**Hand-over after the visit to the switchboard builder**

They build indoor distribution boards on 60 mm busbar systems and want a three-pole adapter that hangs on the bars, carries a 160 A moulded-case breaker and feeds it. Today they drill bars and make up links for each board. Expect 10,000 a year.

**Given by the neighbours**
- Flat copper bars at 60 mm centres, 12 to 30 wide, 5 or 10 thick.
- Breaker: 105 wide, fixed by M4 screws at 35 x 114. Its M8 terminals are at 35 pitch, in two rows 137 apart, 2 to 4 thick, 20 in front of its back, and reached from behind through 18 mm wells. Terminal torque is 8 N m.

**Needs**
- One stock item that feeds the breaker from above or below, chosen on site.
- Fitted dead, from the front, with hand tools, at the same 8 N m. No retightening in service.
- No wider than the breaker, up to 210 high. Breaker's back at most 60 in front of the bars; 32 free behind the bars' front face.
- A cable duct leaves 12 mm above it for taking it off.
- 690 V AC, 8 kV impulse, to IEC 61439: 8 mm through air and 10 mm along surfaces between phases. Insulation V-0. Nothing live within reach once the breaker is on.
- 160 A continuous, at most 12 W lost. Short circuit 25 kA behind the breaker, which lets through about 20 kA peak.
- Breaker, handle and cables load the mounting face with 200 N, down or outwards.
- At most 1.25 kg complete, as one hand holds it.
- Works cost 20 euros at most.

Our factory has moulding, presswork, machining, welding and assembly. Regular suppliers cover castings, forgings, extrusions, springs, fasteners, heat treatment and plating.

---

**What the bars and the breaker leave free**

The breaker fixes the pole pitch at 35 mm and the terminal rows at 68.5 above and below its middle. The bars fix three levels 60 apart. I may choose only how high the adapter sits on them.

Each pole needs a pad on its own bar and a terminal in both rows. The copper behind the unused row must not reach the breaker, or the bars would bypass it. Fixed risers at both ends are therefore out. I use a loose copper tube per pole, put on at the fed end only.

Three loads matter. The bar joint must hold its force for years. The breaker puts 200 N on the mounting face. At 20 kA peak, neighbouring strips push each other with 0.2 x 20² / 0.035 = 2,290 N a metre, or about 370 N over 160 mm of lane.

**Gripping a bar with no plastic in the grip**

The simple grip is a hook pulled forward by a screw that bears on the housing. At 4.5 kN, a seat 13 mm across with a 7 mm key hole has 94 mm², so the plastic would carry 48 MPa for years. It creeps and the joint loosens, which the "no retightening" line forbids.

I turn the screw round. A U-shaped clamp straddles the pad and reaches behind the bar. Its nut sits in the bridge of the U, and the screw's foot pushes on the back of the pad. The loop is screw, nut, clamp, bar and copper.

The thread is M10 x 1.25. At a friction of 0.175, torque over force is 0.2 + 9.0 x 0.175 = 1.78 mm, so 8 N m gives 4.5 kN. At 0.125 it gives about 6 kN.

The clamp's weak section is the column beside the throat, 11 x 2.5 mm in each leg. With 2,250 N on the middle tooth, 11.25 mm from the column's centre, bending is 25,300 / 50.4 = 502 MPa and tension adds 82, so 584 MPa in all. Structural steel yields there. To work at 0.65 of a 355 MPa yield, its legs would be 6.3 mm thick and the clamp 28.6 wide. That leaves 6.4 mm between poles, less than the 8 mm nut that I want there. C45 at 42 HRC yields near 1,200 MPa, so 2.5 mm sheet does, and the clamp is 21 wide over its legs. Steel so hard can crack from hydrogen, so its zinc must be flake, not electroplated. At 30,000 a year it is blanked, beaded and bent in a press, which suits the cost aim better than a forged hook that needs machining. The nut is sawn from flat bar and resistance-welded in before hardening.

The jaw gap runs from 3 to 11.5 mm, so both bar thicknesses fit. The hook reaches 9.5 mm below the bar's upper edge, because the duct allows only 12 mm of lift.

**Getting copper from three bars to two rows**

I set the bars' upper edges 71 and 11 above the middle and 49 below it. The clamp screws press 2.5 below those edges, so the top one lies 68.5 above the middle, exactly on the terminal's axis. Its 5 mm key passes through the empty M8 terminal nut. A few millimetres higher or lower, the nut or the strip would stand in the key's way.

The top and bottom bars lie right behind the terminal rows, so an outer strip cannot end beside its pad. It folds back on itself, and the second terminal lies in front of the pad. The same strip, turned half round, serves the other outer pole. One die set makes 20,000 a year, which also serves the cost aim.

The outer strip climbs 29.5 mm at 32 degrees and passes the middle bar's edge with about 12 mm of air. The centre strip is a hat and has less room. At 32 degrees its ramp would start 71 above the middle, under the terminal. At 63 degrees it starts 39 above, and the terminal stays flat.

For thickness I compare 2, 3 and 5 mm at a width of 20. The longest path is about 140 mm at some 56 mm², or 0.055 milliohm hot. With the tube and 0.04 for joints I allow 0.1 milliohm, so three poles lose 3 x 160² x 0.0001 = 7.7 W. With 2 mm strip that becomes about 10 W, too near 12 for joints that age. With 5 mm the copper grows by about 0.2 kg, and the adapter would weigh 1.3 kg. I take 3 mm. Between the clamp's legs the strip narrows to 15.5. Fine cross grooves in the pad break the oxide.

The tubes are 16 x 8.4 and 38 long: 2 to the body's front face, 16 to the breaker's back and 20 to its terminals. An M8 x 50 screw with a conical washer leaves 7.7 to 5.7 mm of thread in the clinched nut. At 8 N m it pulls about 5 kN, which is 74 MPa on the copper under the nut.

**Keeping three phases apart in 105 mm**

The body is injection moulded in PA6-GF30 V0. At 10,000 a year a mould pays, and it gives lanes, ramps and nut cells in one shot. It parts at the bar plane, 34 mm behind its front. Most walls are 1.75 to 2 mm with 0.5 degree draft. Each lane has its own walls, with a 10 mm channel between. Flat and sloping floors cover the strips where they pass another phase's bar. Towers stand round the backs of the middle and bottom clamps and shield them from the next bar up. Stops meet the middle bar's upper edge and carry the weight while the fitter tightens. They are 5.5 high with a lead-in, so a 5 mm bar slides home.

The pads stand 0.5 proud of the ribs, so the bar meets copper first.

The cover, in the same plastic, beds the strips on ribs. Two of its sleeves back the clamp screws on opening; the top screw is backed by its terminal nut, at the same height. Six collars reach to 0.5 mm short of the breaker's back, each covered by a knockout on four webs of 1 x 0.4 mm; the one in front of the top clamp screw has a 7 mm key hole. The fitter breaks out three, and this makes it one stock item. An unused terminal lies 17.5 mm behind its knockout's face.

Two moulded PA6 rails carry the breaker 16 mm in front of the body. Stand-offs on the cover would do the same, but with rails another hole pattern needs only a new rail. They also clamp the cover down.

I buy the terminal nuts and screws, washers, M4 inserts, M5 screws and brass square nuts.

**Putting it together**

Clinch the nuts into the strips and set the inserts in the rails. Run each screw into its clamp's welded nut from between the legs, because the foot cannot pass the thread. Slide each clamp over its pad, then push the three poles into the body from the front. Cover and rails follow, then square nuts from behind and M5 screws from the front. Tubes, washers and terminal screws are packed loose and go on with the breaker.

**Check against the hand-over note**

- Bars 12 to 30 wide, 5 or 10 thick: met; jaw gap 3 to 11.5, hook reach 9.5.
- Width: not shown; 105 nominal leaves nothing to spare for moulding tolerance and swelling in damp air, so the body must be drawn narrower by both. Height: met, 190 of 210.
- Breaker's back to bars: met, 50.5 of 60. Behind the bars' face: met, 28 of 32.
- Lift: met, 9.5 of 12, or about 10 with the clamp's play.
- Breaker's fixings at 35 x 114 and terminals at 35 pitch, 137 apart: met. Feed from either end: met.
- Fitted from the front with hand tools: met; a 5 mm key reaches every clamp. The clinched nuts' hold at 8 N m: to be tested. The breaker covers the key holes, so it must come off before the adapter does.
- No retightening: to be tested with heat cycles.
- Air between phases, 8 mm: met; 12 mm at the least between live parts. Past a rail screw and its nut, which float between two phases, the steps add up to 8.5 measured straight through the walls, or 7.5 with the strips' play; through air, the 10 mm spigot round the screw keeps the way above 8. Surface paths and 8 kV: to be tested.
- V-0: specified for all three mouldings; the grades' listings must be checked for the 1.2 mm ribs and 0.4 mm webs.
- Nothing live within reach: open. The breaker's wells shroud the tubes, but the screw heads in front need its terminal covers; the hand-over note names no covers, so the builder must confirm them.
- 160 A continuous and 12 W: loss estimated at 8 W, both to be tested. Short circuit: to be tested.
- 200 N: to be tested, as it passes through inserts, rails, body and strips. The clamps have ample force: downwards, 200 x 50.5 / 120 adds 84 N to one; outwards, three share 200 N, against 4,500 each.
- Mass: met, 1.10 kg complete, of 1.25.
- Cost: not costed, so 20 euros isn't shown; parts and assembly must be priced before release. The shared outer strip, pressed clamps and bought fasteners serve it.

Two weak spots still need a change. The throat's inner corner sees roughly 1,100 MPa locally at 4.5 kN, and at 6 kN its skin yields, at 1,470 against 1,200; the section behind it stays at 0.65 of yield, or 0.75 with all the force on the outer tooth. The corner needs a radius above 2.5 mm, or the legs thicker sheet. And a clamp tightened with no bar in it lands on the cover's seat or the terminal nut, which are not meant for 8 N m; a steel stop must be added to take that force.

design.py (build123d, millimetres) builds the pieces and their assembly, and ends with product, the parts list, where each made piece names the folder of its shop programs. Its other words: bodies: what moves as one, the first standing still; joins: how the copies of a body hold; joints: a tree, each at 0 in the pose drawn; stops: copies that meet at the end of a range; couples: gears, screws, belts and cables; order: each copy with the way it comes from, and how far; show: about six seconds of the product at work; stands: false if it is held, hung or bolted down; mounted: what a wall, door or bench holds; part_of: the larger machine; carries: the load of its use; yearly: how many are made in a year; spec: the ratings, loads, sizes and flows of such a product; tools: tool points with their payload.

FILE: design.py
"""Three-pole 160 A adapter for a 60 mm busbar system, front down and hooks up, set to feed its breaker from below."""
from math import copysign, cos, radians, tan

from build123d import *


# Body. Heights count from its front face; the end at -y is the top in service.
WIDTH, LENGTH, HEIGHT = 105, 190, 62.5
BAR_PLANE = 34  # the ribs' edges, and the mould's parting line
WALL, RIB, DRAFT = 2, 1.75, 0.5
POLE_PITCH, LANE_W, CHANNEL_W = 35, 21.5, 21
LANES = (-POLE_PITCH, 0, POLE_PITCH)
DIVIDER_X, DIVIDER_W = POLE_PITCH / 2, POLE_PITCH - LANE_W - 2 * RIB
BAR_PITCH, BAR_EDGE = 60, -11  # 60 mm system: bars 12 to 30 x 5 or 10; upper edge of the middle one
BAR_EDGES = (BAR_EDGE - BAR_PITCH, BAR_EDGE, BAR_EDGE + BAR_PITCH)
SCREW_INSET = 2.5  # the clamp screws press so far inside the bars' edges
SCREWS = [(x, edge + SCREW_INSET) for x, edge in zip(LANES, BAR_EDGES)]
# All clamps are worked with the breaker and its terminal screws off; the top one through its empty terminal nut
TERMINAL_Y = -SCREWS[0][1]
END_Y = LENGTH / 2 - WALL
RETURN_L, RETURN_BLEND, END_RIB_W, END_RIB_H = 4.5, 1.2, 1.2, 0.4
FLOOR = 7
STOP_H, STOP_FOOT = 5.5, 6.5
STOP_LEAD, STOP_LEAD_H = 1, 2.5  # lead-in for a thin bar
NIB_Y, NIB_RISE, NIB_H = -63.5, 2, 0.4
RAMP_ANGLE, RAMP_FOOT, RAMP_HEAD = 32, -6.5, 31.5  # right lane; the left one has it turned half round
STEEP_ANGLE, STEEP_FOOT = 63, -43.5  # centre lane
WELL_END, CENTRE_WELL_END = 86.5, 20
TOWER_W, TOWER_BACK, TOWER_LEAN, TOWER_LEDGE = 27.4, -30, 2, 10.5
TOWER_STEP, TOWER_STEP_L = 0.4, 4.5
RAMPS = ((LANES[0], -RAMP_FOOT, -RAMP_HEAD, RAMP_ANGLE), (LANES[1], STEEP_FOOT, TOWER_BACK, STEEP_ANGLE),
         (LANES[2], RAMP_FOOT, RAMP_HEAD, RAMP_ANGLE))
TOWERS = ((LANES[1], TOWER_BACK, BAR_EDGES[1]), (LANES[2], RAMP_HEAD, BAR_EDGES[2]))
SLOT_IN, SLOT_OUT = POLE_PITCH + LANE_W / 2 + RIB, WIDTH / 2 - RIB
SLOT_FLOOR = 16.5
SHORT_SLOT_W, SHORT_SLOT_L = 2.4, 9.5
NOTCH_FROM, NOTCH_TIP, NOTCH_ROOT = 55.5, 69, 72.5
SIDE_RIB_Y, DIVIDER_RIB_Y = 22.5, 9.5
CELL, NUT_CELL_Y, SPARE_CELL_Y, CELL_FLOOR = 9.5, 82.5, 62.5, 12
BOSSES, BOSS_D, BOSS_BORE, BOSS_H, BOSS_RIB = ((-DIVIDER_X, 44), (DIVIDER_X, -44)), 6, 3.6, 18.5, 1.2
HOOD_Y, HOOD_L, HOOD_TOP, HOOD_LEAN = 70, 20, 16.5, 0.6
WINDOW_W, WINDOW_TOP, WINDOW_FROM, WINDOW_TO = 15, 13, 59.5, 83
RECESS_X, RECESS_W, RECESS_H, RECESS_DEPTH = 16.75, 6.5, 14.5, 4.5
CORNER_HOLES, CORNER_HOLE_D = ((-47.5, 89.5), (47.5, -89.5)), 3.5
TONGUE_W, TONGUE_L, SLIT_W, NOSE_L, NOSE_H, NOSE_LAND = 10, 13.5, 2, 5, 2.5, 1.5

# Conductors, half-hard Cu-ETP 20 x 3
STRIP_W, PAD_W = 20, 15.5
STRIP_T, STRIP_R = 3, 3
STRIP_TOP = FLOOR - WALL
STRIP_BED = STRIP_TOP - STRIP_T
PAD_TOP = BAR_PLANE + 0.5  # the copper meets the bar before the ribs do
RUN_Z, PAD_Z = STRIP_TOP - STRIP_T / 2, PAD_TOP - STRIP_T / 2
STRIP_END, END_PLAY = 83, 0.6
FOLD_END = TERMINAL_Y - STRIP_W / 2  # the second terminal is folded under the pad
PAD_FROM, PAD_TO, HAT_FROM, HAT_TO = 42.5, 84.5, -24, 18
RISE = PAD_Z - RUN_Z
OUTER_PATH = [(-STRIP_END, RUN_Z), (PAD_FROM - RISE / tan(radians(RAMP_ANGLE)), RUN_Z), (PAD_FROM, PAD_Z),
              (PAD_TO, PAD_Z), (PAD_TO, RUN_Z), (FOLD_END, RUN_Z)]
CENTRE_PATH = [(-STRIP_END, RUN_Z), (HAT_FROM - RISE / tan(radians(STEEP_ANGLE)), RUN_Z), (HAT_FROM, PAD_Z),
               (HAT_TO, PAD_Z), (HAT_TO, RUN_Z), (STRIP_END, RUN_Z)]
NECK_LEAD = 18  # the neck begins so far down the ramp, and runs on from the pad through these points
OUTER_NECK, CENTRE_NECK = [(PAD_TO, PAD_Z), (PAD_TO, 20)], [(7, PAD_Z)]
GROOVE_L, GROOVE_DEPTH, GROOVE_PITCH, GROOVES = 13, 0.2, 1.2, 26  # 90 degree vees, engraved and not coined

# Clamp screw M10, class 10.9, headed with its foot: 8 N m give 4.5 kN on the bar, 6 at most
M10, M10_PITCH = 10, 1.25  # fine, for more turns in the low nut
SCREW_L, SCREW_EDGE, KEY, SOCKET_DEPTH, SOCKET_MOUTH = 17, 0.5, 5, 6, 7.5
CORE_D, RELIEF_L, FOOT_D, FOOT_H = 8.4, 1.9, 12, 2
SCREW_Z = PAD_TOP - STRIP_T - FOOT_H - SCREW_L

# Hook clamp, about its screw, heights from the bridge's underside
CLAMP_W, CLAMP_H, CLAMP_T = 21, 34.5, 2.5
CLAMP_R, BRIDGE_END, BRIDGE_H, BRIDGE_HOLE = 1.5 * CLAMP_T, 9, 8, 11
CLAMP_BACK, THROAT, CLAMP_TIP, CLAMP_CORNER = -14, -3, 7, 1.25
LEDGE_Z, LEDGE_R, JAW_Z = 12.5, 3, 25.5
THROAT_R, THROAT_RISE = 2.5, 1.2  # the throat's corner is relieved above the teeth, to clear a square bar
TEETH, TOOTH_H = (0.5, 2.5, 4.5), 0.5
BEAD_Y, BEAD_FROM, BEAD_R, BEAD_H, BEAD_PLAY = -9, 9, 3, 1.1, 0.3
BEAD_X = CLAMP_W / 2 + BEAD_H - BEAD_R
BEAD_WALL = 1.4  # plastic behind a bead's groove

# Clamp nut: flat bar whose rounded edges lie in the clamp's bends and are the projections of its welds
BLOCK_W, BLOCK_L, BLOCK_H, BLOCK_R, BLOCK_Z = 15, 18, 6, 2, 3
TRAVEL = 8.5  # from the bridge on its seat to the nut on the screw's foot: jaw gap 3 to 11.5
SEAT_Z = SCREW_Z + SCREW_L - BLOCK_H - BLOCK_Z - TRAVEL
OPENED = (1, TRAVEL, TRAVEL)

# Cover
COVER_W, COVER_L, COVER_T = 103, 187, 1.5
BED_X, BED_W = 9.4, 1.2
KEY_HOLE, SEAT_D, SEAT_BORE = 7, 13, 9.5
SPIGOT_D, SPIGOT_BORE, PEG_D, PEG_H = 9, 5.7, 3.1, 8
PORT_D, COLLAR_D, COLLAR_END = 17.4, 20.4, -15.5
KNOCKOUT_D, KNOCKOUT_T, KNOCKOUT_GAP, WEB_W, WEB_T = 17, 1.2, 1.2, 1, 0.4
LIP_X, LIP_T, LIP_PLAY, LINING_H = 49.6, 1.2, 0.3, 9  # 690 V, 8 kV: 8 through air, 10 along surfaces

# Spacer rails
STAND_OFF, RAIL_W, RAIL_L, RAIL_R, RAIL_BEAD_X, RAIL_BEAD_D = 16, 18, 180, 2.5, 2, 0.8
RAIL_H = STAND_OFF - COVER_T
RAIL_WELL_L, RAIL_BAYS, RAIL_RIB, M5_HOLE = 11, 5, 1.2, 5.5
BREAKER_Y, INSERT_BOSS_D, INSERT_BOSS_H = 57, 9, 9.5  # breaker fixing M4 at 35 x 114
M4, INSERT_D, INSERT_L = 4, 5, 8
WAIST_D = COLLAR_D + 0.6  # the cover's collars key the rails

# Square nut DIN 557 M5; the rail screws clamp plastic, and take 0.8 N m
M5, SQUARE_AF, SQUARE_H = 5, 8, 4
GRIP_W, GRIP_H, GRIP_LEAD, GRIP_CRUSH = 1, 3.5, 3, 0.15  # crush ribs that keep it in its cell
WASHER_T = 0.5  # wave washers, pressed flat by their screws

# Terminals: an M8 screw at 8 N m goes through conical washer, breaker terminal (2 to 4 thick) and tube into a
# self-clinching nut. Screw, washer and tube are packed loose and go on with the breaker, whose terminal wells
# and cover shroud all that stands beyond the rails; here they are fitted without it
M8, M8_PITCH, TERMINAL_SCREW_L, TERMINAL_HEAD_H = 8, 1.25, 50, 8
BREAKER_TERMINAL_H = 20  # from the breaker's back to the underside of its terminals
TUBE_D, TUBE_BORE, TUBE_L = 16, 8.4, STRIP_BED + STAND_OFF + BREAKER_TERMINAL_H
TUBE_Z = STRIP_BED - TUBE_L
CONICAL_D, CONICAL_T = 18, 2  # DIN 6796 M8, drawn flat
NUT_D, NUT_H, NUT_HOLE = 14, SEAT_Z - STRIP_TOP, 10.5  # the screw's tip never stands out of it
NUT_KNURL_D, NUT_KNURL_L = 10.6, 2.7
FRONT_Z = TERMINAL_HEAD_H + CONICAL_T - TUBE_Z  # the body's front face, above the screws' heads

SIGNS = (-1, 1)
CORNERS = [(sx, sy) for sx in SIGNS for sy in SIGNS]
TERMINALS = [(x, s * TERMINAL_Y) for x in LANES for s in SIGNS]
FED = TERMINALS[1::2]
HOODS = [(x, copysign(HOOD_Y, y)) for x, y in TERMINALS[1:-1]]  # the other two terminals lie under pads
ON_BASE = (Align.CENTER, Align.CENTER, Align.MIN)
HANGING = (Align.CENTER, Align.CENTER, Align.MAX)


def rect(x0, x1, y0, y1, mode=Mode.ADD):
    """A rectangle in the open sketch, by its sides."""
    with Locations(((x0 + x1) / 2, (y0 + y1) / 2)):
        Rectangle(abs(x1 - x0), abs(y1 - y0), mode=mode)


def band(x, width, y0, y1, mode=Mode.ADD):
    """A lengthwise rectangle in the open sketch, centred on x."""
    rect(x - width / 2, x + width / 2, y0, y1, mode)


def side_notches(mode):
    """Four half dovetails, in the open sketch."""
    with BuildSketch(mode=Mode.PRIVATE) as notches:
        Polygon((SLOT_IN, NOTCH_FROM), (WIDTH / 2, NOTCH_FROM), (WIDTH / 2, NOTCH_TIP), (SLOT_IN, NOTCH_ROOT), align=None)
        mirror(about=Plane.YZ)
        mirror(about=Plane.XZ)
    add(notches.sketch, mode=mode)


def lips(play):
    """The cover's lips along both sides and round the corner holes, or with play their grooves, in the open sketch."""
    with GridLocations(2 * LIP_X, 0, 2, 1):
        Rectangle(LIP_T + 2 * play, 2 * (END_Y - LIP_PLAY + play))
    with Locations(*CORNER_HOLES):
        side = CORNER_HOLE_D + 2 * (LIP_T + play)
        Rectangle(side, side)


def tower_feet():
    """Keeps the towers' thicker walls out of the pockets in the open sketch."""
    for x, back, edge in TOWERS:
        band(x, TOWER_W, back, edge + TOWER_LEDGE, Mode.SUBTRACT)


def side_slots():
    """The slots between the double side walls, in the open sketch."""
    for s in SIGNS:
        rect(s * SLOT_IN, s * SLOT_OUT, RIB - NOTCH_FROM, NOTCH_FROM - RIB)
        start = NOTCH_ROOT + WALL
        rect(s * (SLOT_OUT - SHORT_SLOT_W), s * SLOT_OUT, s * start, s * (start + SHORT_SLOT_L))
    for s, y in ((-1, SIDE_RIB_Y - WALL / 2), (1, BAR_EDGE - WALL), (1, RAMP_HEAD)):
        rect(s * SLOT_IN, s * SLOT_OUT, y, y + WALL, Mode.SUBTRACT)
    tower_feet()


def bead_grooves(screws, mode, wall=0):
    """The guides of the clamps' beads, with a wall round them if given, in the open sketch."""
    with Locations([(x + s * BEAD_X, y + BEAD_Y) for x, y in screws for s in SIGNS]):
        Circle(BEAD_R + BEAD_PLAY + wall, mode=mode)


def tower_steps(mode):
    """The towers' rooms widen behind the clamps, in the open sketch."""
    for x, back, edge in TOWERS:
        band(x, LANE_W + 2 * TOWER_STEP, back + WALL, back + WALL + TOWER_STEP_L, mode)


def ramp_z(run, angle):
    """Height of a sloping floor, so far from its foot."""
    return FLOOR + abs(run) * tan(radians(angle))


def nut_grips():
    """Four crush ribs with a lead-in, on the walls of a square nut's cell."""
    tip, wall = SQUARE_AF / 2 - GRIP_CRUSH, CELL / 2
    with BuildPart() as grips:
        with BuildSketch(Plane.XZ, Plane.YZ):
            Polygon((tip, 0), (wall, 0), (wall, GRIP_H + GRIP_LEAD), (tip + GRIP_H * tan(radians(DRAFT)), GRIP_H), align=None)
            mirror(about=Plane.YZ)
        extrude(amount=GRIP_W / 2, both=True)
    return grips.part


def rear_pockets():
    """All that is cored out of the body from the busbar side."""
    top, grips = Plane.XY.offset(BAR_PLANE), nut_grips()
    with BuildPart() as pockets:
        # lanes, open into the four corners
        with BuildSketch(top):
            for s in SIGNS:
                band(s * POLE_PITCH, LANE_W, -s * END_Y, s * RAMP_HEAD)
                band(s * POLE_PITCH, LANE_W, BAR_EDGE - WALL, BAR_EDGE, Mode.SUBTRACT)
                rect(s * SLOT_IN, s * SLOT_OUT, -s * END_Y, -s * (NOTCH_ROOT + WALL))
            for sx, sy in CORNERS:
                rect(sx * (POLE_PITCH - LANE_W / 2), sx * SLOT_OUT, sy * WELL_END, sy * END_Y)
            band(0, LANE_W, -END_Y, TOWER_BACK)
            band(0, LANE_W, CENTRE_WELL_END, END_Y)
            with GridLocations(2 * SLOT_OUT, 2 * END_Y, 2, 2):
                RegularPolygon(RETURN_BLEND, 4, mode=Mode.SUBTRACT)
        extrude(amount=FLOOR - BAR_PLANE, taper=DRAFT)
        # ramps, hoods over the terminal nuts and the tongue's nose stay standing
        for x, foot, head, angle in RAMPS:
            with BuildSketch(Plane.YZ.offset(x)):
                Polygon((foot, FLOOR), (head, FLOOR), (head, ramp_z(head - foot, angle)), align=None)
            extrude(amount=LANE_W / 2, both=True, mode=Mode.SUBTRACT)
        for x, y in HOODS:
            foot, crown = HOOD_L / 2, HOOD_L / 2 - HOOD_LEAN
            with BuildSketch(Plane.YZ.offset(x)):
                Polygon((y - foot, FLOOR), (y + foot, FLOOR), (y + crown, HOOD_TOP), (y - crown, HOOD_TOP), align=None)
            extrude(amount=LANE_W / 2, both=True, mode=Mode.SUBTRACT)
        with BuildSketch(Plane.YZ):
            with Locations((CENTRE_WELL_END, FLOOR)):
                Polygon((0, 0), (NOSE_L, 0), (NOSE_LAND, NOSE_H), (0, NOSE_H), align=None)
        extrude(amount=TONGUE_W / 2, both=True, mode=Mode.SUBTRACT)
        # channels between the lanes, and the four cells at each of their ends
        step = CELL / 2 + RIB
        with BuildSketch(top):
            with GridLocations(POLE_PITCH, 0, 2, 1):
                Rectangle(DIVIDER_W, 2 * (SPARE_CELL_Y - step))
            band(-DIVIDER_X, DIVIDER_W, DIVIDER_RIB_Y - WALL / 2, DIVIDER_RIB_Y + WALL / 2, Mode.SUBTRACT)
            tower_feet()
            with GridLocations(POLE_PITCH, SPARE_CELL_Y + NUT_CELL_Y, 2, 2):
                Rectangle(CELL, NUT_CELL_Y - SPARE_CELL_Y - 2 * step)
            bead_grooves(SCREWS[:1], Mode.SUBTRACT, BEAD_WALL)
        extrude(amount=WALL - BAR_PLANE, taper=DRAFT)
        with BuildSketch(top):
            for y in (SPARE_CELL_Y, NUT_CELL_Y):
                with GridLocations(POLE_PITCH, 2 * y, 2, 2):
                    Rectangle(CELL, CELL)
            bead_grooves(SCREWS[:1], Mode.SUBTRACT, BEAD_WALL)
        extrude(amount=CELL_FLOOR - BAR_PLANE, taper=DRAFT)
        with Locations((0, 0, CELL_FLOOR)), GridLocations(POLE_PITCH, 2 * NUT_CELL_Y, 2, 2):
            add(grips, mode=Mode.SUBTRACT)
        with BuildSketch(top):
            side_slots()
            for sx, sy in CORNERS:
                band(sx * DIVIDER_X, DIVIDER_W, sy * (NUT_CELL_Y + step), sy * END_Y)
        extrude(amount=SLOT_FLOOR - BAR_PLANE, taper=DRAFT)
    return pockets.part


def ramp_room(x, foot, head, angle):
    """The room for the conductor under a ramp."""
    drop, end = WALL / cos(radians(angle)), head + copysign(2 * WALL, head - foot)
    with BuildPart() as room:
        with BuildSketch():
            band(x, CHANNEL_W, foot, end)
        extrude(amount=BAR_PLANE, taper=DRAFT)
        with BuildSketch(Plane.YZ.offset(x)):
            Polygon((foot, 0), (end, 0), (end, ramp_z(end - foot, angle) - drop), (foot, FLOOR - drop), align=None)
        extrude(amount=LANE_W / 2, both=True, mode=Mode.INTERSECT)
    return room.part


def make_body():
    top = Plane.XY.offset(BAR_PLANE)
    pockets, rooms = rear_pockets(), [ramp_room(*ramp) for ramp in RAMPS]
    with BuildPart() as body:
        with BuildSketch(top):
            Rectangle(WIDTH, LENGTH)
            side_notches(Mode.SUBTRACT)
        extrude(amount=-BAR_PLANE, taper=DRAFT)
        add(pockets, mode=Mode.SUBTRACT)
        # end walls with their returns and ribs, and the two towers
        with BuildSketch(top):
            for s in SIGNS:
                band(0, WIDTH, s * END_Y, s * LENGTH / 2)
            with GridLocations(WIDTH - RIB, LENGTH - RETURN_L, 2, 2):
                Rectangle(RIB, RETURN_L)
            with GridLocations(2 * SLOT_OUT, 2 * END_Y, 2, 2):
                RegularPolygon(RETURN_BLEND, 4)
            with GridLocations(POLE_PITCH, 2 * END_Y, 2, 2), GridLocations(DIVIDER_W + RIB, 0, 2, 1):
                Rectangle(END_RIB_W, 2 * END_RIB_H)
            for x, back, edge in TOWERS:
                band(x, TOWER_W, back, edge)
                band(x, LANE_W, back + WALL, edge, Mode.SUBTRACT)
            bead_grooves(SCREWS[1:], Mode.SUBTRACT)
            tower_steps(Mode.SUBTRACT)
        extrude(amount=HEIGHT - BAR_PLANE, taper=DRAFT)
        with BuildSketch(Plane.YZ):
            for x, back, edge in TOWERS:
                Polygon((edge, BAR_PLANE), (edge, HEIGHT), (edge - TOWER_LEAN, HEIGHT), align=None)
        extrude(amount=WIDTH / 2, both=True, mode=Mode.SUBTRACT)
        # stops that rest on the middle bar's upper edge
        with BuildSketch(top):
            band(-POLE_PITCH, LANE_W + 2 * RIB, BAR_EDGE - WALL, BAR_EDGE)
            rect(DIVIDER_X + DIVIDER_W / 2, SLOT_OUT, BAR_EDGE - WALL, BAR_EDGE)
            for s in SIGNS:
                rect(s * SLOT_OUT, s * WIDTH / 2, BAR_EDGE - STOP_FOOT, BAR_EDGE)
        extrude(amount=STOP_H, taper=DRAFT)
        with BuildSketch(*[Plane.YZ.offset(s * WIDTH / 2) for s in SIGNS]):
            with Locations((BAR_EDGE, BAR_PLANE)):
                Polygon((-STOP_FOOT, 0), (-WALL, STOP_H), (-STOP_FOOT, STOP_H), align=None)
        extrude(amount=WALL, both=True, mode=Mode.SUBTRACT)
        for s in SIGNS:
            with BuildSketch(Plane.YZ.offset(s * DIVIDER_X)):
                with Locations((BAR_EDGE, BAR_PLANE + STOP_H)):
                    Polygon((0, 0), (-STOP_LEAD, 0), (0, -STOP_LEAD_H), align=None)
            extrude(amount=s * WIDTH / 2, mode=Mode.SUBTRACT)
        # low nibs on the two upper notch walls
        with BuildSketch(*[Plane.YZ.offset(s * (SLOT_IN - RIB / 2)) for s in SIGNS]):
            Polygon((BAR_EDGES[0], BAR_PLANE), (NIB_Y + NIB_RISE, BAR_PLANE), (NIB_Y, BAR_PLANE + NIB_H), align=None)
        extrude(amount=RIB / 2, both=True)
        # bosses for the cover's pegs
        with BuildSketch(Plane.XY.offset(WALL)):
            with Locations(*BOSSES):
                Circle(BOSS_D / 2)
                Rectangle(DIVIDER_W + RIB, BOSS_RIB)
        extrude(amount=BOSS_H - WALL, taper=DRAFT)
        # wells through which the pads and clamps rise
        with BuildSketch(top):
            for s in SIGNS:
                band(s * POLE_PITCH, LANE_W, s * (RAMP_HEAD + WALL), s * WELL_END)
            band(0, LANE_W, TOWER_BACK + WALL, CENTRE_WELL_END)
            bead_grooves(SCREWS, Mode.ADD)
            tower_steps(Mode.ADD)
        extrude(amount=-BAR_PLANE, taper=-DRAFT, mode=Mode.SUBTRACT)
        # front: conductor channels, rooms under ramps and hoods, grooves for the cover's lips, spigot sockets and coring
        with BuildSketch():
            for x in LANES:
                band(x, CHANNEL_W, -END_Y, END_Y)
            with Locations([(x, copysign(STRIP_END + END_PLAY + RIB / 2, y)) for x, y in HOODS]):
                Rectangle(CHANNEL_W, RIB, mode=Mode.SUBTRACT)  # end stops of the strips
            for s in SIGNS:
                rect(s * SLOT_IN, s * SLOT_OUT, -s * WELL_END, -s * (NOTCH_ROOT + WALL))
                rect(s * SLOT_IN, s * SLOT_OUT, s * WELL_END, s * END_Y)
        extrude(amount=STRIP_TOP, taper=DRAFT, mode=Mode.SUBTRACT)
        with BuildSketch():
            lips(LIP_PLAY)
        extrude(amount=STRIP_TOP, taper=DRAFT, mode=Mode.SUBTRACT)
        add(rooms, mode=Mode.SUBTRACT)
        with BuildSketch():
            with Locations(HOODS):
                Rectangle(CHANNEL_W, HOOD_L - 2 * WALL - HOOD_LEAN)
            side_slots()
        extrude(amount=HOOD_TOP - WALL, taper=DRAFT, mode=Mode.SUBTRACT)
        for y in (SPARE_CELL_Y, NUT_CELL_Y):
            with BuildSketch():
                with GridLocations(POLE_PITCH, 2 * y, 2, 2):
                    Rectangle(CELL, CELL)
                bead_grooves(SCREWS[:1], Mode.SUBTRACT, RIB)
            extrude(amount=CELL_FLOOR - WALL, taper=DRAFT, mode=Mode.SUBTRACT)
            with GridLocations(POLE_PITCH, 2 * y, 2, 2):
                Hole(M5_HOLE / 2)
        # windows through the hoods; the far centre one is shut on its outer side
        with BuildSketch():
            for x, y in HOODS:
                band(x, WINDOW_W, copysign(WINDOW_FROM, y), copysign(WINDOW_TO, y))
            band(0, WINDOW_W, HOOD_Y, END_Y, Mode.SUBTRACT)
        extrude(amount=WINDOW_TOP, taper=DRAFT, mode=Mode.SUBTRACT)
        # recesses in the end walls
        with BuildSketch():
            with GridLocations(2 * RECESS_X, LENGTH, 2, 2):
                Rectangle(RECESS_W, 2 * RECESS_DEPTH)
        extrude(amount=RECESS_H, taper=DRAFT, mode=Mode.SUBTRACT)
        # the tongue lies on the centre conductor and reaches into the bend of its hat
        with BuildSketch(Plane.YZ):
            with Locations((HAT_TO + STRIP_T / 2, STRIP_TOP)):
                Polygon((0, 0), (STRIP_R, 0), (0, STRIP_R / 2), align=None)
        extrude(amount=(CHANNEL_W + STRIP_W) / 4, both=True, mode=Mode.SUBTRACT)
        with BuildSketch(Plane.XY.offset(STRIP_TOP)):
            with Locations((0, CENTRE_WELL_END)), GridLocations(TONGUE_W + SLIT_W, 0, 2, 1):
                SlotOverall(2 * TONGUE_L, SLIT_W, rotation=90)
        extrude(amount=WALL, mode=Mode.SUBTRACT)
        with BuildSketch(Plane.XY.offset(WALL)):
            with Locations(*BOSSES):
                Circle(BOSS_BORE / 2)
        extrude(amount=BOSS_H, both=True, taper=-DRAFT, mode=Mode.SUBTRACT)
        with Locations(*CORNER_HOLES):
            Hole(CORNER_HOLE_D / 2)
    return body.part


def pad_groove():
    with BuildPart() as groove:
        with BuildSketch(Plane.YZ):
            Polygon((-GROOVE_DEPTH, 0), (0, -GROOVE_DEPTH), (GROOVE_DEPTH, 0), align=None)
        extrude(amount=GROOVE_L / 2, both=True)
        with PolarLocations(GROOVE_L / 2, 2):
            Cone(0, GROOVE_DEPTH, GROOVE_DEPTH, align=HANGING)
    return groove.part


def conductor(path, neck):
    """A strip bent along its middle line; its third straight is the grooved pad."""
    corners, groove = [Vector(0, y, z) for y, z in path], pad_groove()
    with BuildPart() as strip:
        with BuildLine() as middle:
            FilletPolyline(corners, radius=STRIP_R + STRIP_T / 2)
        with BuildSketch(Plane(corners[0], x_dir=(1, 0, 0), z_dir=(0, 1, 0))):
            Rectangle(STRIP_W, STRIP_T)
        sweep(path=middle.wire())
        # neck between the clamp's legs
        start = corners[2] + (corners[1] - corners[2]).normalized() * NECK_LEAD
        with BuildLine() as necked:
            FilletPolyline([start, corners[2], *[Vector(0, y, z) for y, z in neck]], radius=STRIP_R + STRIP_T / 2)
        with BuildSketch(Plane(start, x_dir=(1, 0, 0), z_dir=corners[2] - start)):
            for s in SIGNS:
                rect(s * PAD_W / 2, s * STRIP_W, -STRIP_T, STRIP_T)
        sweep(path=necked.wire(), mode=Mode.SUBTRACT)
        with Locations((0, (path[2][0] + path[3][0]) / 2, PAD_TOP)), GridLocations(0, GROOVE_PITCH, 1, GROOVES):
            add(groove, mode=Mode.SUBTRACT)
        with BuildSketch():
            with GridLocations(0, 2 * TERMINAL_Y, 1, 2):
                Circle(NUT_HOLE / 2)
        extrude(amount=STRIP_TOP, mode=Mode.SUBTRACT)
    return strip.part


def make_outer_conductor():
    return conductor(OUTER_PATH, OUTER_NECK)


def make_centre_conductor():
    return conductor(CENTRE_PATH, CENTRE_NECK)


def hook_outline():
    """A leg's corners (y, z, radius), from the bridge through the throat and the toothed jaw to its back."""
    root, relief, r = JAW_Z + TOOTH_H, JAW_Z + THROAT_RISE, CLAMP_CORNER
    teeth = [(y + dy, z, 0) for y in TEETH
             for dy, z in ((-TOOTH_H, root), (0, JAW_Z), (TOOTH_H, JAW_Z), (2 * TOOTH_H, root))]
    return [(BRIDGE_END, BRIDGE_H, r), (CLAMP_TIP, LEDGE_Z, r), (THROAT, LEDGE_Z, LEDGE_R), (THROAT, relief, THROAT_R),
            (TEETH[0] - TOOTH_H, relief, TOOTH_H), *teeth[1:],
            (CLAMP_TIP, root, r), (CLAMP_TIP, CLAMP_H, r), (CLAMP_BACK, CLAMP_H, r)]


def clamp_form(inset):
    """The solid within the U's outer face (inset 0) or inner face, with a stiffening bead up each leg."""
    tall = CLAMP_H + 10
    with BuildPart() as form:
        with BuildSketch(Plane.XZ):
            band(0, CLAMP_W - 2 * inset, inset, tall)
            fillet(vertices().group_by(Axis.Y)[0], CLAMP_R + CLAMP_T - inset)
        extrude(amount=CLAMP_W, both=True)
        with Locations([(s * (BEAD_X - inset), BEAD_Y, BEAD_FROM) for s in SIGNS]):
            Cylinder(BEAD_R, tall - BEAD_FROM, rotation=(0, 0, 90), align=ON_BASE)
            Sphere(BEAD_R, rotation=(0, 0, 90))
    return form.part


def make_clamp():
    """Its jaws reach behind a bar 5 or 10 thick; the screw bears on the back of the pad and draws them in."""
    outside, inside = clamp_form(0), clamp_form(CLAMP_T)
    with BuildPart() as clamp:
        add(outside)
        add(inside, mode=Mode.SUBTRACT)
        with BuildSketch(Plane.YZ) as hook:
            Polygon((CLAMP_BACK, 0), (BRIDGE_END, 0), *[(y, z) for y, z, r in hook_outline()], align=None)
            for y, z, r in hook_outline():
                if r:
                    fillet(hook.vertices().sort_by_distance((y, z))[0], r)
        extrude(amount=CLAMP_W, both=True, mode=Mode.INTERSECT)
        Hole(BRIDGE_HOLE / 2)
    return clamp.part


def make_clamp_nut():
    with BuildPart() as nut:
        with BuildSketch(Plane.XZ):
            RectangleRounded(BLOCK_W, BLOCK_H, BLOCK_R, align=(Align.CENTER, Align.MIN))
        extrude(amount=BLOCK_L / 2, both=True)
        Hole(M10 / 2)
    return nut.part


def make_clamp_screw():
    """It goes into the nut from between the clamp's legs. Its foot presses on the pad and stops the opening clamp."""
    with BuildPart() as screw:
        Cylinder(M10 / 2, SCREW_L - RELIEF_L, align=ON_BASE)
        chamfer(screw.edges().sort_by(Axis.Z)[0], SCREW_EDGE)
        with Locations((0, 0, SCREW_L)):
            Cylinder(CORE_D / 2, RELIEF_L, align=HANGING)  # lets the nut run up to the foot
            Cylinder(FOOT_D / 2, FOOT_H, align=ON_BASE)
        fillet(screw.edges().sort_by(Axis.Z)[-1], SCREW_EDGE)
        with BuildSketch():
            RegularPolygon(KEY / 2, 6, major_radius=False)
        extrude(amount=SOCKET_DEPTH, mode=Mode.SUBTRACT)
        Cone(SOCKET_MOUTH / 2, 0, SOCKET_MOUTH / 2, align=ON_BASE, mode=Mode.SUBTRACT)  # leads the key in
    return screw.part


def collar_bores():
    """The rooms for the tubes, shut by the knockouts."""
    with BuildPart() as bores:
        with BuildSketch():
            with Locations(TERMINALS):
                Circle(PORT_D / 2)
        extrude(amount=COLLAR_END + KNOCKOUT_T, taper=DRAFT)
    return bores.part


def key_funnels():
    """They core out the seats and lead the key to the screws."""
    with BuildPart() as funnels:
        with Locations([(x, y, -COVER_T) for x, y in SCREWS[1:]]):
            Cone(SEAT_BORE / 2, KEY_HOLE / 2, COVER_T + SEAT_Z, align=ON_BASE)
    return funnels.part


def make_cover(broken_out=FED):
    """Shuts the conductors in. It is moulded with six knockouts, and the fitter breaks out the fed three."""
    bores, funnels = collar_bores(), key_funnels()
    with BuildPart() as cover:
        with BuildSketch() as plate:
            RectangleRounded(COVER_W, COVER_L, 1)
            for sx, sy in CORNERS:
                rect(sx * (SLOT_IN + LIP_T), sx * WIDTH / 2, sy * (NOTCH_FROM + LIP_T), sy * (NOTCH_TIP - LIP_PLAY), Mode.SUBTRACT)
            with GridLocations(2 * RECESS_X, LENGTH, 2, 2):
                Rectangle(RECESS_W, 2 * RECESS_DEPTH, mode=Mode.SUBTRACT)
            with Locations(*CORNER_HOLES):
                Circle(CORNER_HOLE_D / 2, mode=Mode.SUBTRACT)
        extrude(amount=-COVER_T)
        # lips in the body's grooves and linings in its notches lengthen the way out along the seam
        with BuildSketch():
            lips(0)
            add(plate.sketch, mode=Mode.INTERSECT)
        extrude(amount=STRIP_TOP - LIP_PLAY, taper=DRAFT)
        with BuildSketch():
            add(plate.sketch)
            side_notches(Mode.INTERSECT)
        extrude(amount=LINING_H, taper=DRAFT)
        # collars sleeve the tubes up to the breaker's back, and keep the knockouts far from the unused terminals
        with BuildSketch(Plane.XY.offset(-COVER_T)):
            with Locations(TERMINALS):
                Circle(COLLAR_D / 2)
        extrude(amount=COLLAR_END + COVER_T, taper=DRAFT)
        add(bores, mode=Mode.SUBTRACT)
        # each knockout hangs on four thin webs
        with BuildSketch(Plane.XY.offset(COLLAR_END)) as slots:
            with Locations(TERMINALS):
                Circle(KNOCKOUT_D / 2)
                Circle(KNOCKOUT_D / 2 - KNOCKOUT_GAP, mode=Mode.SUBTRACT)
        extrude(amount=KNOCKOUT_T - WEB_T, mode=Mode.SUBTRACT)
        with BuildSketch(Plane.XY.offset(COLLAR_END)):
            add(slots.sketch_local)
            with Locations(TERMINALS):
                for angle in (45, 135):
                    Rectangle(WEB_W, COLLAR_D, rotation=angle, mode=Mode.SUBTRACT)
            with Locations(SCREWS[0]):
                Circle(KEY_HOLE / 2)
            for place in broken_out:
                with Locations(place):
                    Circle(KNOCKOUT_D / 2)
        extrude(amount=KNOCKOUT_T, mode=Mode.SUBTRACT)
        # ribs that bed the strips
        with BuildSketch():
            with Locations([(x + s * BED_X, 0) for x in LANES for s in SIGNS]):
                Rectangle(BED_W, 2 * STRIP_END)
        extrude(amount=STRIP_BED, taper=DRAFT)
        # seats that back two clamp screws on opening; the top pole's is backed by its terminal nut
        with BuildSketch():
            with Locations(SCREWS[1:]):
                Circle(SEAT_D / 2)
        extrude(amount=SEAT_Z, taper=DRAFT)
        add(funnels, mode=Mode.SUBTRACT)
        # insulating spigots round the rail screws, and locating pegs
        with BuildSketch():
            with GridLocations(POLE_PITCH, 2 * NUT_CELL_Y, 2, 2):
                Circle(SPIGOT_D / 2)
        extrude(amount=CELL_FLOOR - WALL, taper=DRAFT)
        with BuildSketch(Plane.XY.offset(CELL_FLOOR - WALL)):
            with GridLocations(POLE_PITCH, 2 * NUT_CELL_Y, 2, 2):
                Circle(SPIGOT_BORE / 2)
        extrude(amount=WALL - CELL_FLOOR - COVER_T, taper=DRAFT, mode=Mode.SUBTRACT)
        with BuildSketch():
            with Locations(*BOSSES):
                Circle(PEG_D / 2)
        extrude(amount=PEG_H, taper=DRAFT)
    return cover.part


def rail_waists(diameter):
    """Room for the cover's collars, out of the open sketch."""
    with GridLocations(POLE_PITCH, 2 * TERMINAL_Y, 2, 2):
        Circle(diameter / 2, mode=Mode.SUBTRACT)


def rail_bays():
    """The coring of a rail, open toward the cover."""
    pitch = (2 * (NUT_CELL_Y - RAIL_WELL_L / 2 - WALL) + RAIL_RIB) / RAIL_BAYS
    with BuildPart() as bays:
        with BuildSketch(Plane.XY.offset(RAIL_H)):
            with GridLocations(0, pitch, 1, RAIL_BAYS):
                RectangleRounded(RAIL_W - 2 * RIB, pitch - RAIL_RIB, 1)
            rail_waists(WAIST_D + 2 * RIB)
        extrude(amount=WALL - RAIL_H, taper=DRAFT)
    return bays.part


def make_rail():
    """Carries the breaker on its face at z = 0."""
    bays = rail_bays()
    with BuildPart() as rail:
        with BuildSketch(Plane.XY.offset(RAIL_H)):
            RectangleRounded(RAIL_W, RAIL_L, RAIL_R)
            with Locations([(RAIL_BEAD_X, s * RAIL_L / 2) for s in SIGNS]):
                Circle(RAIL_BEAD_D / 2)
            rail_waists(WAIST_D)
        extrude(amount=-RAIL_H, taper=DRAFT)
        add(bays, mode=Mode.SUBTRACT)
        # wells for the heads of its own screws
        with BuildSketch():
            with GridLocations(0, 2 * NUT_CELL_Y, 1, 2):
                RectangleRounded(RAIL_W - 2 * WALL, RAIL_WELL_L, 1)
        extrude(amount=RAIL_H - WALL, taper=DRAFT, mode=Mode.SUBTRACT)
        # bosses for the breaker's threaded inserts
        with BuildSketch(Plane.XY.offset(WALL)):
            with GridLocations(0, 2 * BREAKER_Y, 1, 2):
                Circle(INSERT_BOSS_D / 2)
        extrude(amount=INSERT_BOSS_H - WALL, taper=DRAFT)
        with GridLocations(0, 2 * BREAKER_Y, 1, 2):
            Hole(INSERT_D / 2)
        with GridLocations(0, 2 * NUT_CELL_Y, 1, 2):
            Hole(M5_HOLE / 2)
    return rail.part


def make_connector_tube():
    with BuildPart() as tube:
        Cylinder(TUBE_D / 2, TUBE_L, align=ON_BASE)
        chamfer(tube.edges().filter_by(GeomType.CIRCLE), 0.3)
        Hole(TUBE_BORE / 2)
    return tube.part


def socket_screw(d, length, head_d, head_h, key, crown):
    with BuildPart() as screw:
        Cylinder(head_d / 2, head_h, align=ON_BASE)
        fillet(screw.edges().sort_by(Axis.Z)[-1], crown)
        Cylinder(d / 2, length, align=HANGING)
        chamfer(screw.edges().sort_by(Axis.Z)[0], 0.6)
        with BuildSketch(Plane.XY.offset(head_h)):
            RegularPolygon(key / 2, 6, major_radius=False)
        extrude(amount=-0.55 * head_h, mode=Mode.SUBTRACT)
    return screw.part


def make_terminal_screw():
    return socket_screw(M8, TERMINAL_SCREW_L, head_d=13, head_h=TERMINAL_HEAD_H, key=6, crown=0.8)


def make_rail_screw():
    return socket_screw(M5, 22, head_d=8.5, head_h=5, key=4, crown=0.5)


def make_terminal_nut():
    with BuildPart() as nut:
        Cylinder(NUT_D / 2, NUT_H, align=ON_BASE)
        chamfer(nut.edges().sort_by(Axis.Z)[-1], 0.3)
        Cylinder(NUT_KNURL_D / 2, NUT_KNURL_L, align=HANGING)
        Hole(M8 / 2)
    return nut.part


def make_square_nut():
    with BuildPart() as nut:
        Box(SQUARE_AF, SQUARE_AF, SQUARE_H, align=ON_BASE)
        chamfer(nut.edges().group_by(Axis.Z)[-1], 0.5)
        Hole(M5 / 2)
    return nut.part


def ring(outside, bore, height, align=ON_BASE):
    with BuildPart() as part:
        Cylinder(outside / 2, height, align=align)
        Hole(bore / 2)
    return part.part


def make_breaker_insert():
    return ring(INSERT_D, M4, INSERT_L, HANGING)


def make_lock_washer():
    return ring(outside=CONICAL_D, bore=8.4, height=CONICAL_T)


def make_rail_washer():
    return ring(outside=10, bore=5.3, height=WASHER_T)


def at(x, y, z, turn=(0, 0, 0)):
    """A place given from the body's front face."""
    return Location((x, y, z + FRONT_Z), turn)


if __name__ == "__main__":
    HALF_TURN, HEAD_DOWN = (0, 0, 180), (180, 0, 0)
    RAIL_SCREW_Z = -COVER_T - WALL - WASHER_T
    outer, clamp, rail, tube = make_outer_conductor(), make_clamp(), make_rail(), make_connector_tube()
    clamp_screw, terminal_screw, rail_screw = make_clamp_screw(), make_terminal_screw(), make_rail_screw()
    clamp_nut, terminal_nut, square_nut = make_clamp_nut(), make_terminal_nut(), make_square_nut()
    insert, washer, rail_washer = make_breaker_insert(), make_lock_washer(), make_rail_washer()
    assembly = Compound(children=[
        at(0, 0, 0) * make_body(),  # Body-1
        at(0, 0, 0) * make_cover(),  # Cover-1
        at(LANES[0], 0, 0, HALF_TURN) * outer,  # Outer conductor-1
        at(LANES[1], 0, 0) * make_centre_conductor(),  # Centre conductor-1
        at(LANES[2], 0, 0) * outer,  # Outer conductor-2
        *[at(x, y, SEAT_Z + up) * clamp for (x, y), up in zip(SCREWS, OPENED)],  # Clamp
        *[at(x, y, SEAT_Z + up + BLOCK_Z) * clamp_nut for (x, y), up in zip(SCREWS, OPENED)],  # Clamp nut
        *[at(x, y, SCREW_Z) * clamp_screw for x, y in SCREWS],  # Clamp screw
        *[at(x, y, STRIP_TOP) * terminal_nut for x, y in TERMINALS],  # Terminal nut
        *[at(x, y, TUBE_Z) * tube for x, y in FED],  # Connector tube
        *[at(x, y, TUBE_Z - CONICAL_T) * washer for x, y in FED],  # Lock washer
        *[at(x, y, TUBE_Z - CONICAL_T, HEAD_DOWN) * terminal_screw for x, y in FED],  # Terminal screw
        at(-DIVIDER_X, 0, -STAND_OFF, HALF_TURN) * rail,  # Rail-1
        at(DIVIDER_X, 0, -STAND_OFF) * rail,  # Rail-2
        *[at(sx * DIVIDER_X, sy * BREAKER_Y, -STAND_OFF, HEAD_DOWN) * insert for sx, sy in CORNERS],  # Breaker insert
        *[at(sx * DIVIDER_X, sy * NUT_CELL_Y, CELL_FLOOR) * square_nut for sx, sy in CORNERS],  # Square nut
        *[at(sx * DIVIDER_X, sy * NUT_CELL_Y, RAIL_SCREW_Z) * rail_washer for sx, sy in CORNERS],  # Rail washer
        *[at(sx * DIVIDER_X, sy * NUT_CELL_Y, RAIL_SCREW_Z, HEAD_DOWN) * rail_screw for sx, sy in CORNERS],  # Rail screw
    ])


def copies(name, *numbers):
    return [f"{name}-{n}" for n in numbers]


POLES = (1, 2, 3)
STRIPS = ("Outer conductor-1", "Centre conductor-1", "Outer conductor-2")
REAR, FRONT = [0, 0, 1], [0, 0, -1]
DEGREES_A_MM = 360 / M10_PITCH
SHOW_TURNS = (TRAVEL - OPENED[0]) * DEGREES_A_MM
CLAMP_WAYS = ([[0, 15, 0], [0, 0, -1], [0, 6, 0], [0, 0, -4], [0, 4, 0], [0, 0, -60]], [[0, 0, -60]], [[0, -3, -2], [0, 0, -60]])


def thread(male, d, pitch, z0, z1):
    return [{"male": male, "d": d, "pitch": pitch, "from": [0, 0, z0], "to": [0, 0, z1]}]


def pole_steps(n):
    """A conductor with its nuts, clamp and screw. The outer clamps slide in over the folded terminal."""
    return [{"put": [STRIPS[n - 1]]},
            {"put": copies("Terminal nut", 2 * n - 1, 2 * n), "path": [[0, 0, 5], [30, 0, 0]]},
            {"group": f"clamp {n}", "steps": [
                {"put": [f"Clamp-{n}"]},
                {"put": [f"Clamp nut-{n}"], "from": REAR, "travel": 40},
                {"put": [f"Clamp screw-{n}"], "from": REAR, "travel": 45}]},
            {"put": [f"@clamp {n}"], "path": CLAMP_WAYS[n - 1]}]


product = {
    "name": "3-pole 160 A adapter for 60 mm busbars",
    "yearly": 10000,
    "pieces": {
        "Body": {"folder": "body", "material": "PA6-GF30 V0", "finish": "#b4b7b5 plastic"},
        "Cover": {"folder": "cover", "material": "PA6-GF30 V0", "finish": "#b4b7b5 plastic"},
        "Rail": {"folder": "rail", "material": "PA6 V0", "finish": "#ddd9b4 plastic"},
        "Outer conductor": {"folder": "outer_conductor", "material": "copper ETP", "finish": "copper"},
        "Centre conductor": {"folder": "centre_conductor", "material": "copper ETP", "finish": "copper"},
        "Clamp": {"folder": "clamp", "material": "steel C45", "finish": "zinc steel"},
        "Connector tube": {"folder": "connector_tube", "material": "copper ETP", "finish": "tin"},
        "Clamp nut": {"folder": "clamp_nut", "material": "structural steel S355", "finish": "zinc steel",
                      "threads": thread(False, M10, M10_PITCH, 0, BLOCK_H)},
        "Clamp screw": {"folder": "clamp_screw", "material": "bolt steel 23MnB4", "finish": "zinc steel",
                        "threads": thread(True, M10, M10_PITCH, 0, SCREW_L - RELIEF_L)},
        "Terminal nut": {"bought": "knurled self-clinching nut M8", "finish": "zinc steel", "material": "steel", "grams": 7,
                         "threads": thread(False, M8, M8_PITCH, NUT_H, -NUT_KNURL_L)},
        "Terminal screw": {"bought": f"ISO4762 M8x{TERMINAL_SCREW_L}", "finish": "zinc steel"},
        "Lock washer": {"bought": "conical spring washer DIN 6796 M8", "finish": "zinc steel", "material": "spring steel", "grams": 3},
        "Rail screw": {"bought": "ISO4762 M5x22", "finish": "zinc steel"},
        "Rail washer": {"bought": "DIN137 M5", "finish": "zinc steel"},
        "Breaker insert": {"bought": "INSERT M4x8"},
        "Square nut": {"bought": "square nut DIN 557 M5, brass", "finish": "brass", "material": "brass", "grams": 1.5,
                       "threads": thread(False, M5, 0.8, 0, SQUARE_H)},
    },
    "bodies": {"frame": ["Body-1"],
               **{f"clamp {n}": [f"Clamp-{n}", f"Clamp nut-{n}"] for n in POLES},
               **{f"screw {n}": [f"Clamp screw-{n}"] for n in POLES}},
    "joins": [*[[f"Clamp nut-{n}", f"Clamp-{n}", "weld"] for n in POLES],  # resistance welds, on a locating pin
              *[[name, "Body-1", "press"] for name in copies("Square nut", 1, 2, 3, 4)],
              *[[f"Terminal nut-{i + 1}", STRIPS[i // 2], "press"] for i in range(6)],  # clinched
              *[[f"Breaker insert-{i + 1}", f"Rail-{i // 2 + 1}", "press"] for i in range(4)]],  # knurled and heat-set
    # each screw turns in its clamp's nut and floats 0.5 between pad and seat; a hinge on the frame
    "joints": [*[{"name": f"screw {n}", "type": "hinge", "on": "frame", "moves": f"screw {n}", "axis": REAR,
                  "at": [x, y, FRONT_Z + SCREW_Z], "range": [(up - TRAVEL) * DEGREES_A_MM, up * DEGREES_A_MM]}
                 for n, (x, y), up in zip(POLES, SCREWS, OPENED)],
               *[{"name": f"jaw {n}", "type": "slide", "on": "frame", "moves": f"clamp {n}", "axis": REAR,
                  "at": [x, y, FRONT_Z + BAR_PLANE], "range": [-up, TRAVEL - up]}
                 for n, (x, y), up in zip(POLES, SCREWS, OPENED)]],
    "couples": [{"follows": f"jaw {n}", "drive": f"screw {n}", "ratio": -1 / DEGREES_A_MM,
                 "between": [f"Clamp nut-{n}", f"Clamp screw-{n}"]} for n in POLES],
    "stops": [stop for n, up, seat in zip(POLES, OPENED, ("Terminal nut-1", "Cover-1", "Cover-1")) for stop in (
        {"joint": f"jaw {n}", "at": -up, "between": [f"Clamp-{n}", seat]},
        {"joint": f"jaw {n}", "at": TRAVEL - up, "between": [f"Clamp nut-{n}", f"Clamp screw-{n}"]})],
    "order": [{"put": ["Body-1"]},
              *[step for n in POLES for step in ({"group": f"pole {n}", "steps": pole_steps(n)},
                                                 {"put": [f"@pole {n}"], "from": FRONT, "travel": 65})],
              {"put": ["Cover-1"], "from": FRONT, "travel": 25},
              *[step for n in (1, 2) for step in (
                  {"group": f"rail {n}", "steps": [
                      {"put": [f"Rail-{n}"]},
                      {"put": copies("Breaker insert", 2 * n - 1, 2 * n), "from": FRONT, "travel": 20}]},
                  {"put": [f"@rail {n}"], "from": FRONT, "travel": 20})],
              {"put": copies("Square nut", 1, 2, 3, 4), "from": REAR, "travel": 60},
              *[{"put": copies(name, 1, 2, 3, 4), "from": FRONT, "travel": 40} for name in ("Rail washer", "Rail screw")],
              *[{"put": copies(name, *POLES), "from": FRONT, "travel": 35}
                for name in ("Connector tube", "Lock washer", "Terminal screw")]],
    "show": [{"move": {"screw 1": -SHOW_TURNS}, "seconds": 1.5},
             {"move": {"screw 1": 0, "screw 2": SHOW_TURNS, "screw 3": SHOW_TURNS}, "seconds": 2.5},
             {"move": {"screw 2": 0, "screw 3": 0}, "seconds": 2}],
    "stands": False, "mounted": list(STRIPS),  # in service it hangs by its pads, clamped to the bars
    "carries": [{"on": copies("Rail", 1, 2), "newtons": 200, "way": way}  # the breaker, its handle and its cables
                for way in ([0, 1, 0], FRONT)],
    "part_of": "switchboard with a 60 mm busbar system and a moulded-case circuit breaker",
    "spec": {"size": [WIDTH, LENGTH, HEIGHT + FRONT_Z], "grams": 1100,
             "volts": 690, "amps": 160, "hz": 50, "bil_kv": 8, "cooling": "AN",
             "ka": 25, "watts_lost": 12,  # with a current-limiting breaker; the loss is an upper limit
             "mates": [*[[f"Clamp-{n}", "60 mm busbars 12 to 30 x 5 or 10"] for n in POLES],
                       *[[f"Connector tube-{n}", "lug M8"] for n in POLES],
                       *[[name, "M4"] for name in copies("Breaker insert", 1, 2, 3, 4)]],
             # all three screws are slackened, then it is lifted 10 and drawn off to the front
             "swap": {"pull": [0, -1, 0], "grip": "Body-1", "release": "screw 1", "live": False, "tools": True},
             "work": [{"drive": f"screw {n}", "by": "hand", "out": f"jaw {n}", "travel": TRAVEL, "newtons": 4500} for n in POLES],
             "loads": [{"joint": f"screw {n}", "newton_metres": 8} for n in POLES]},
}
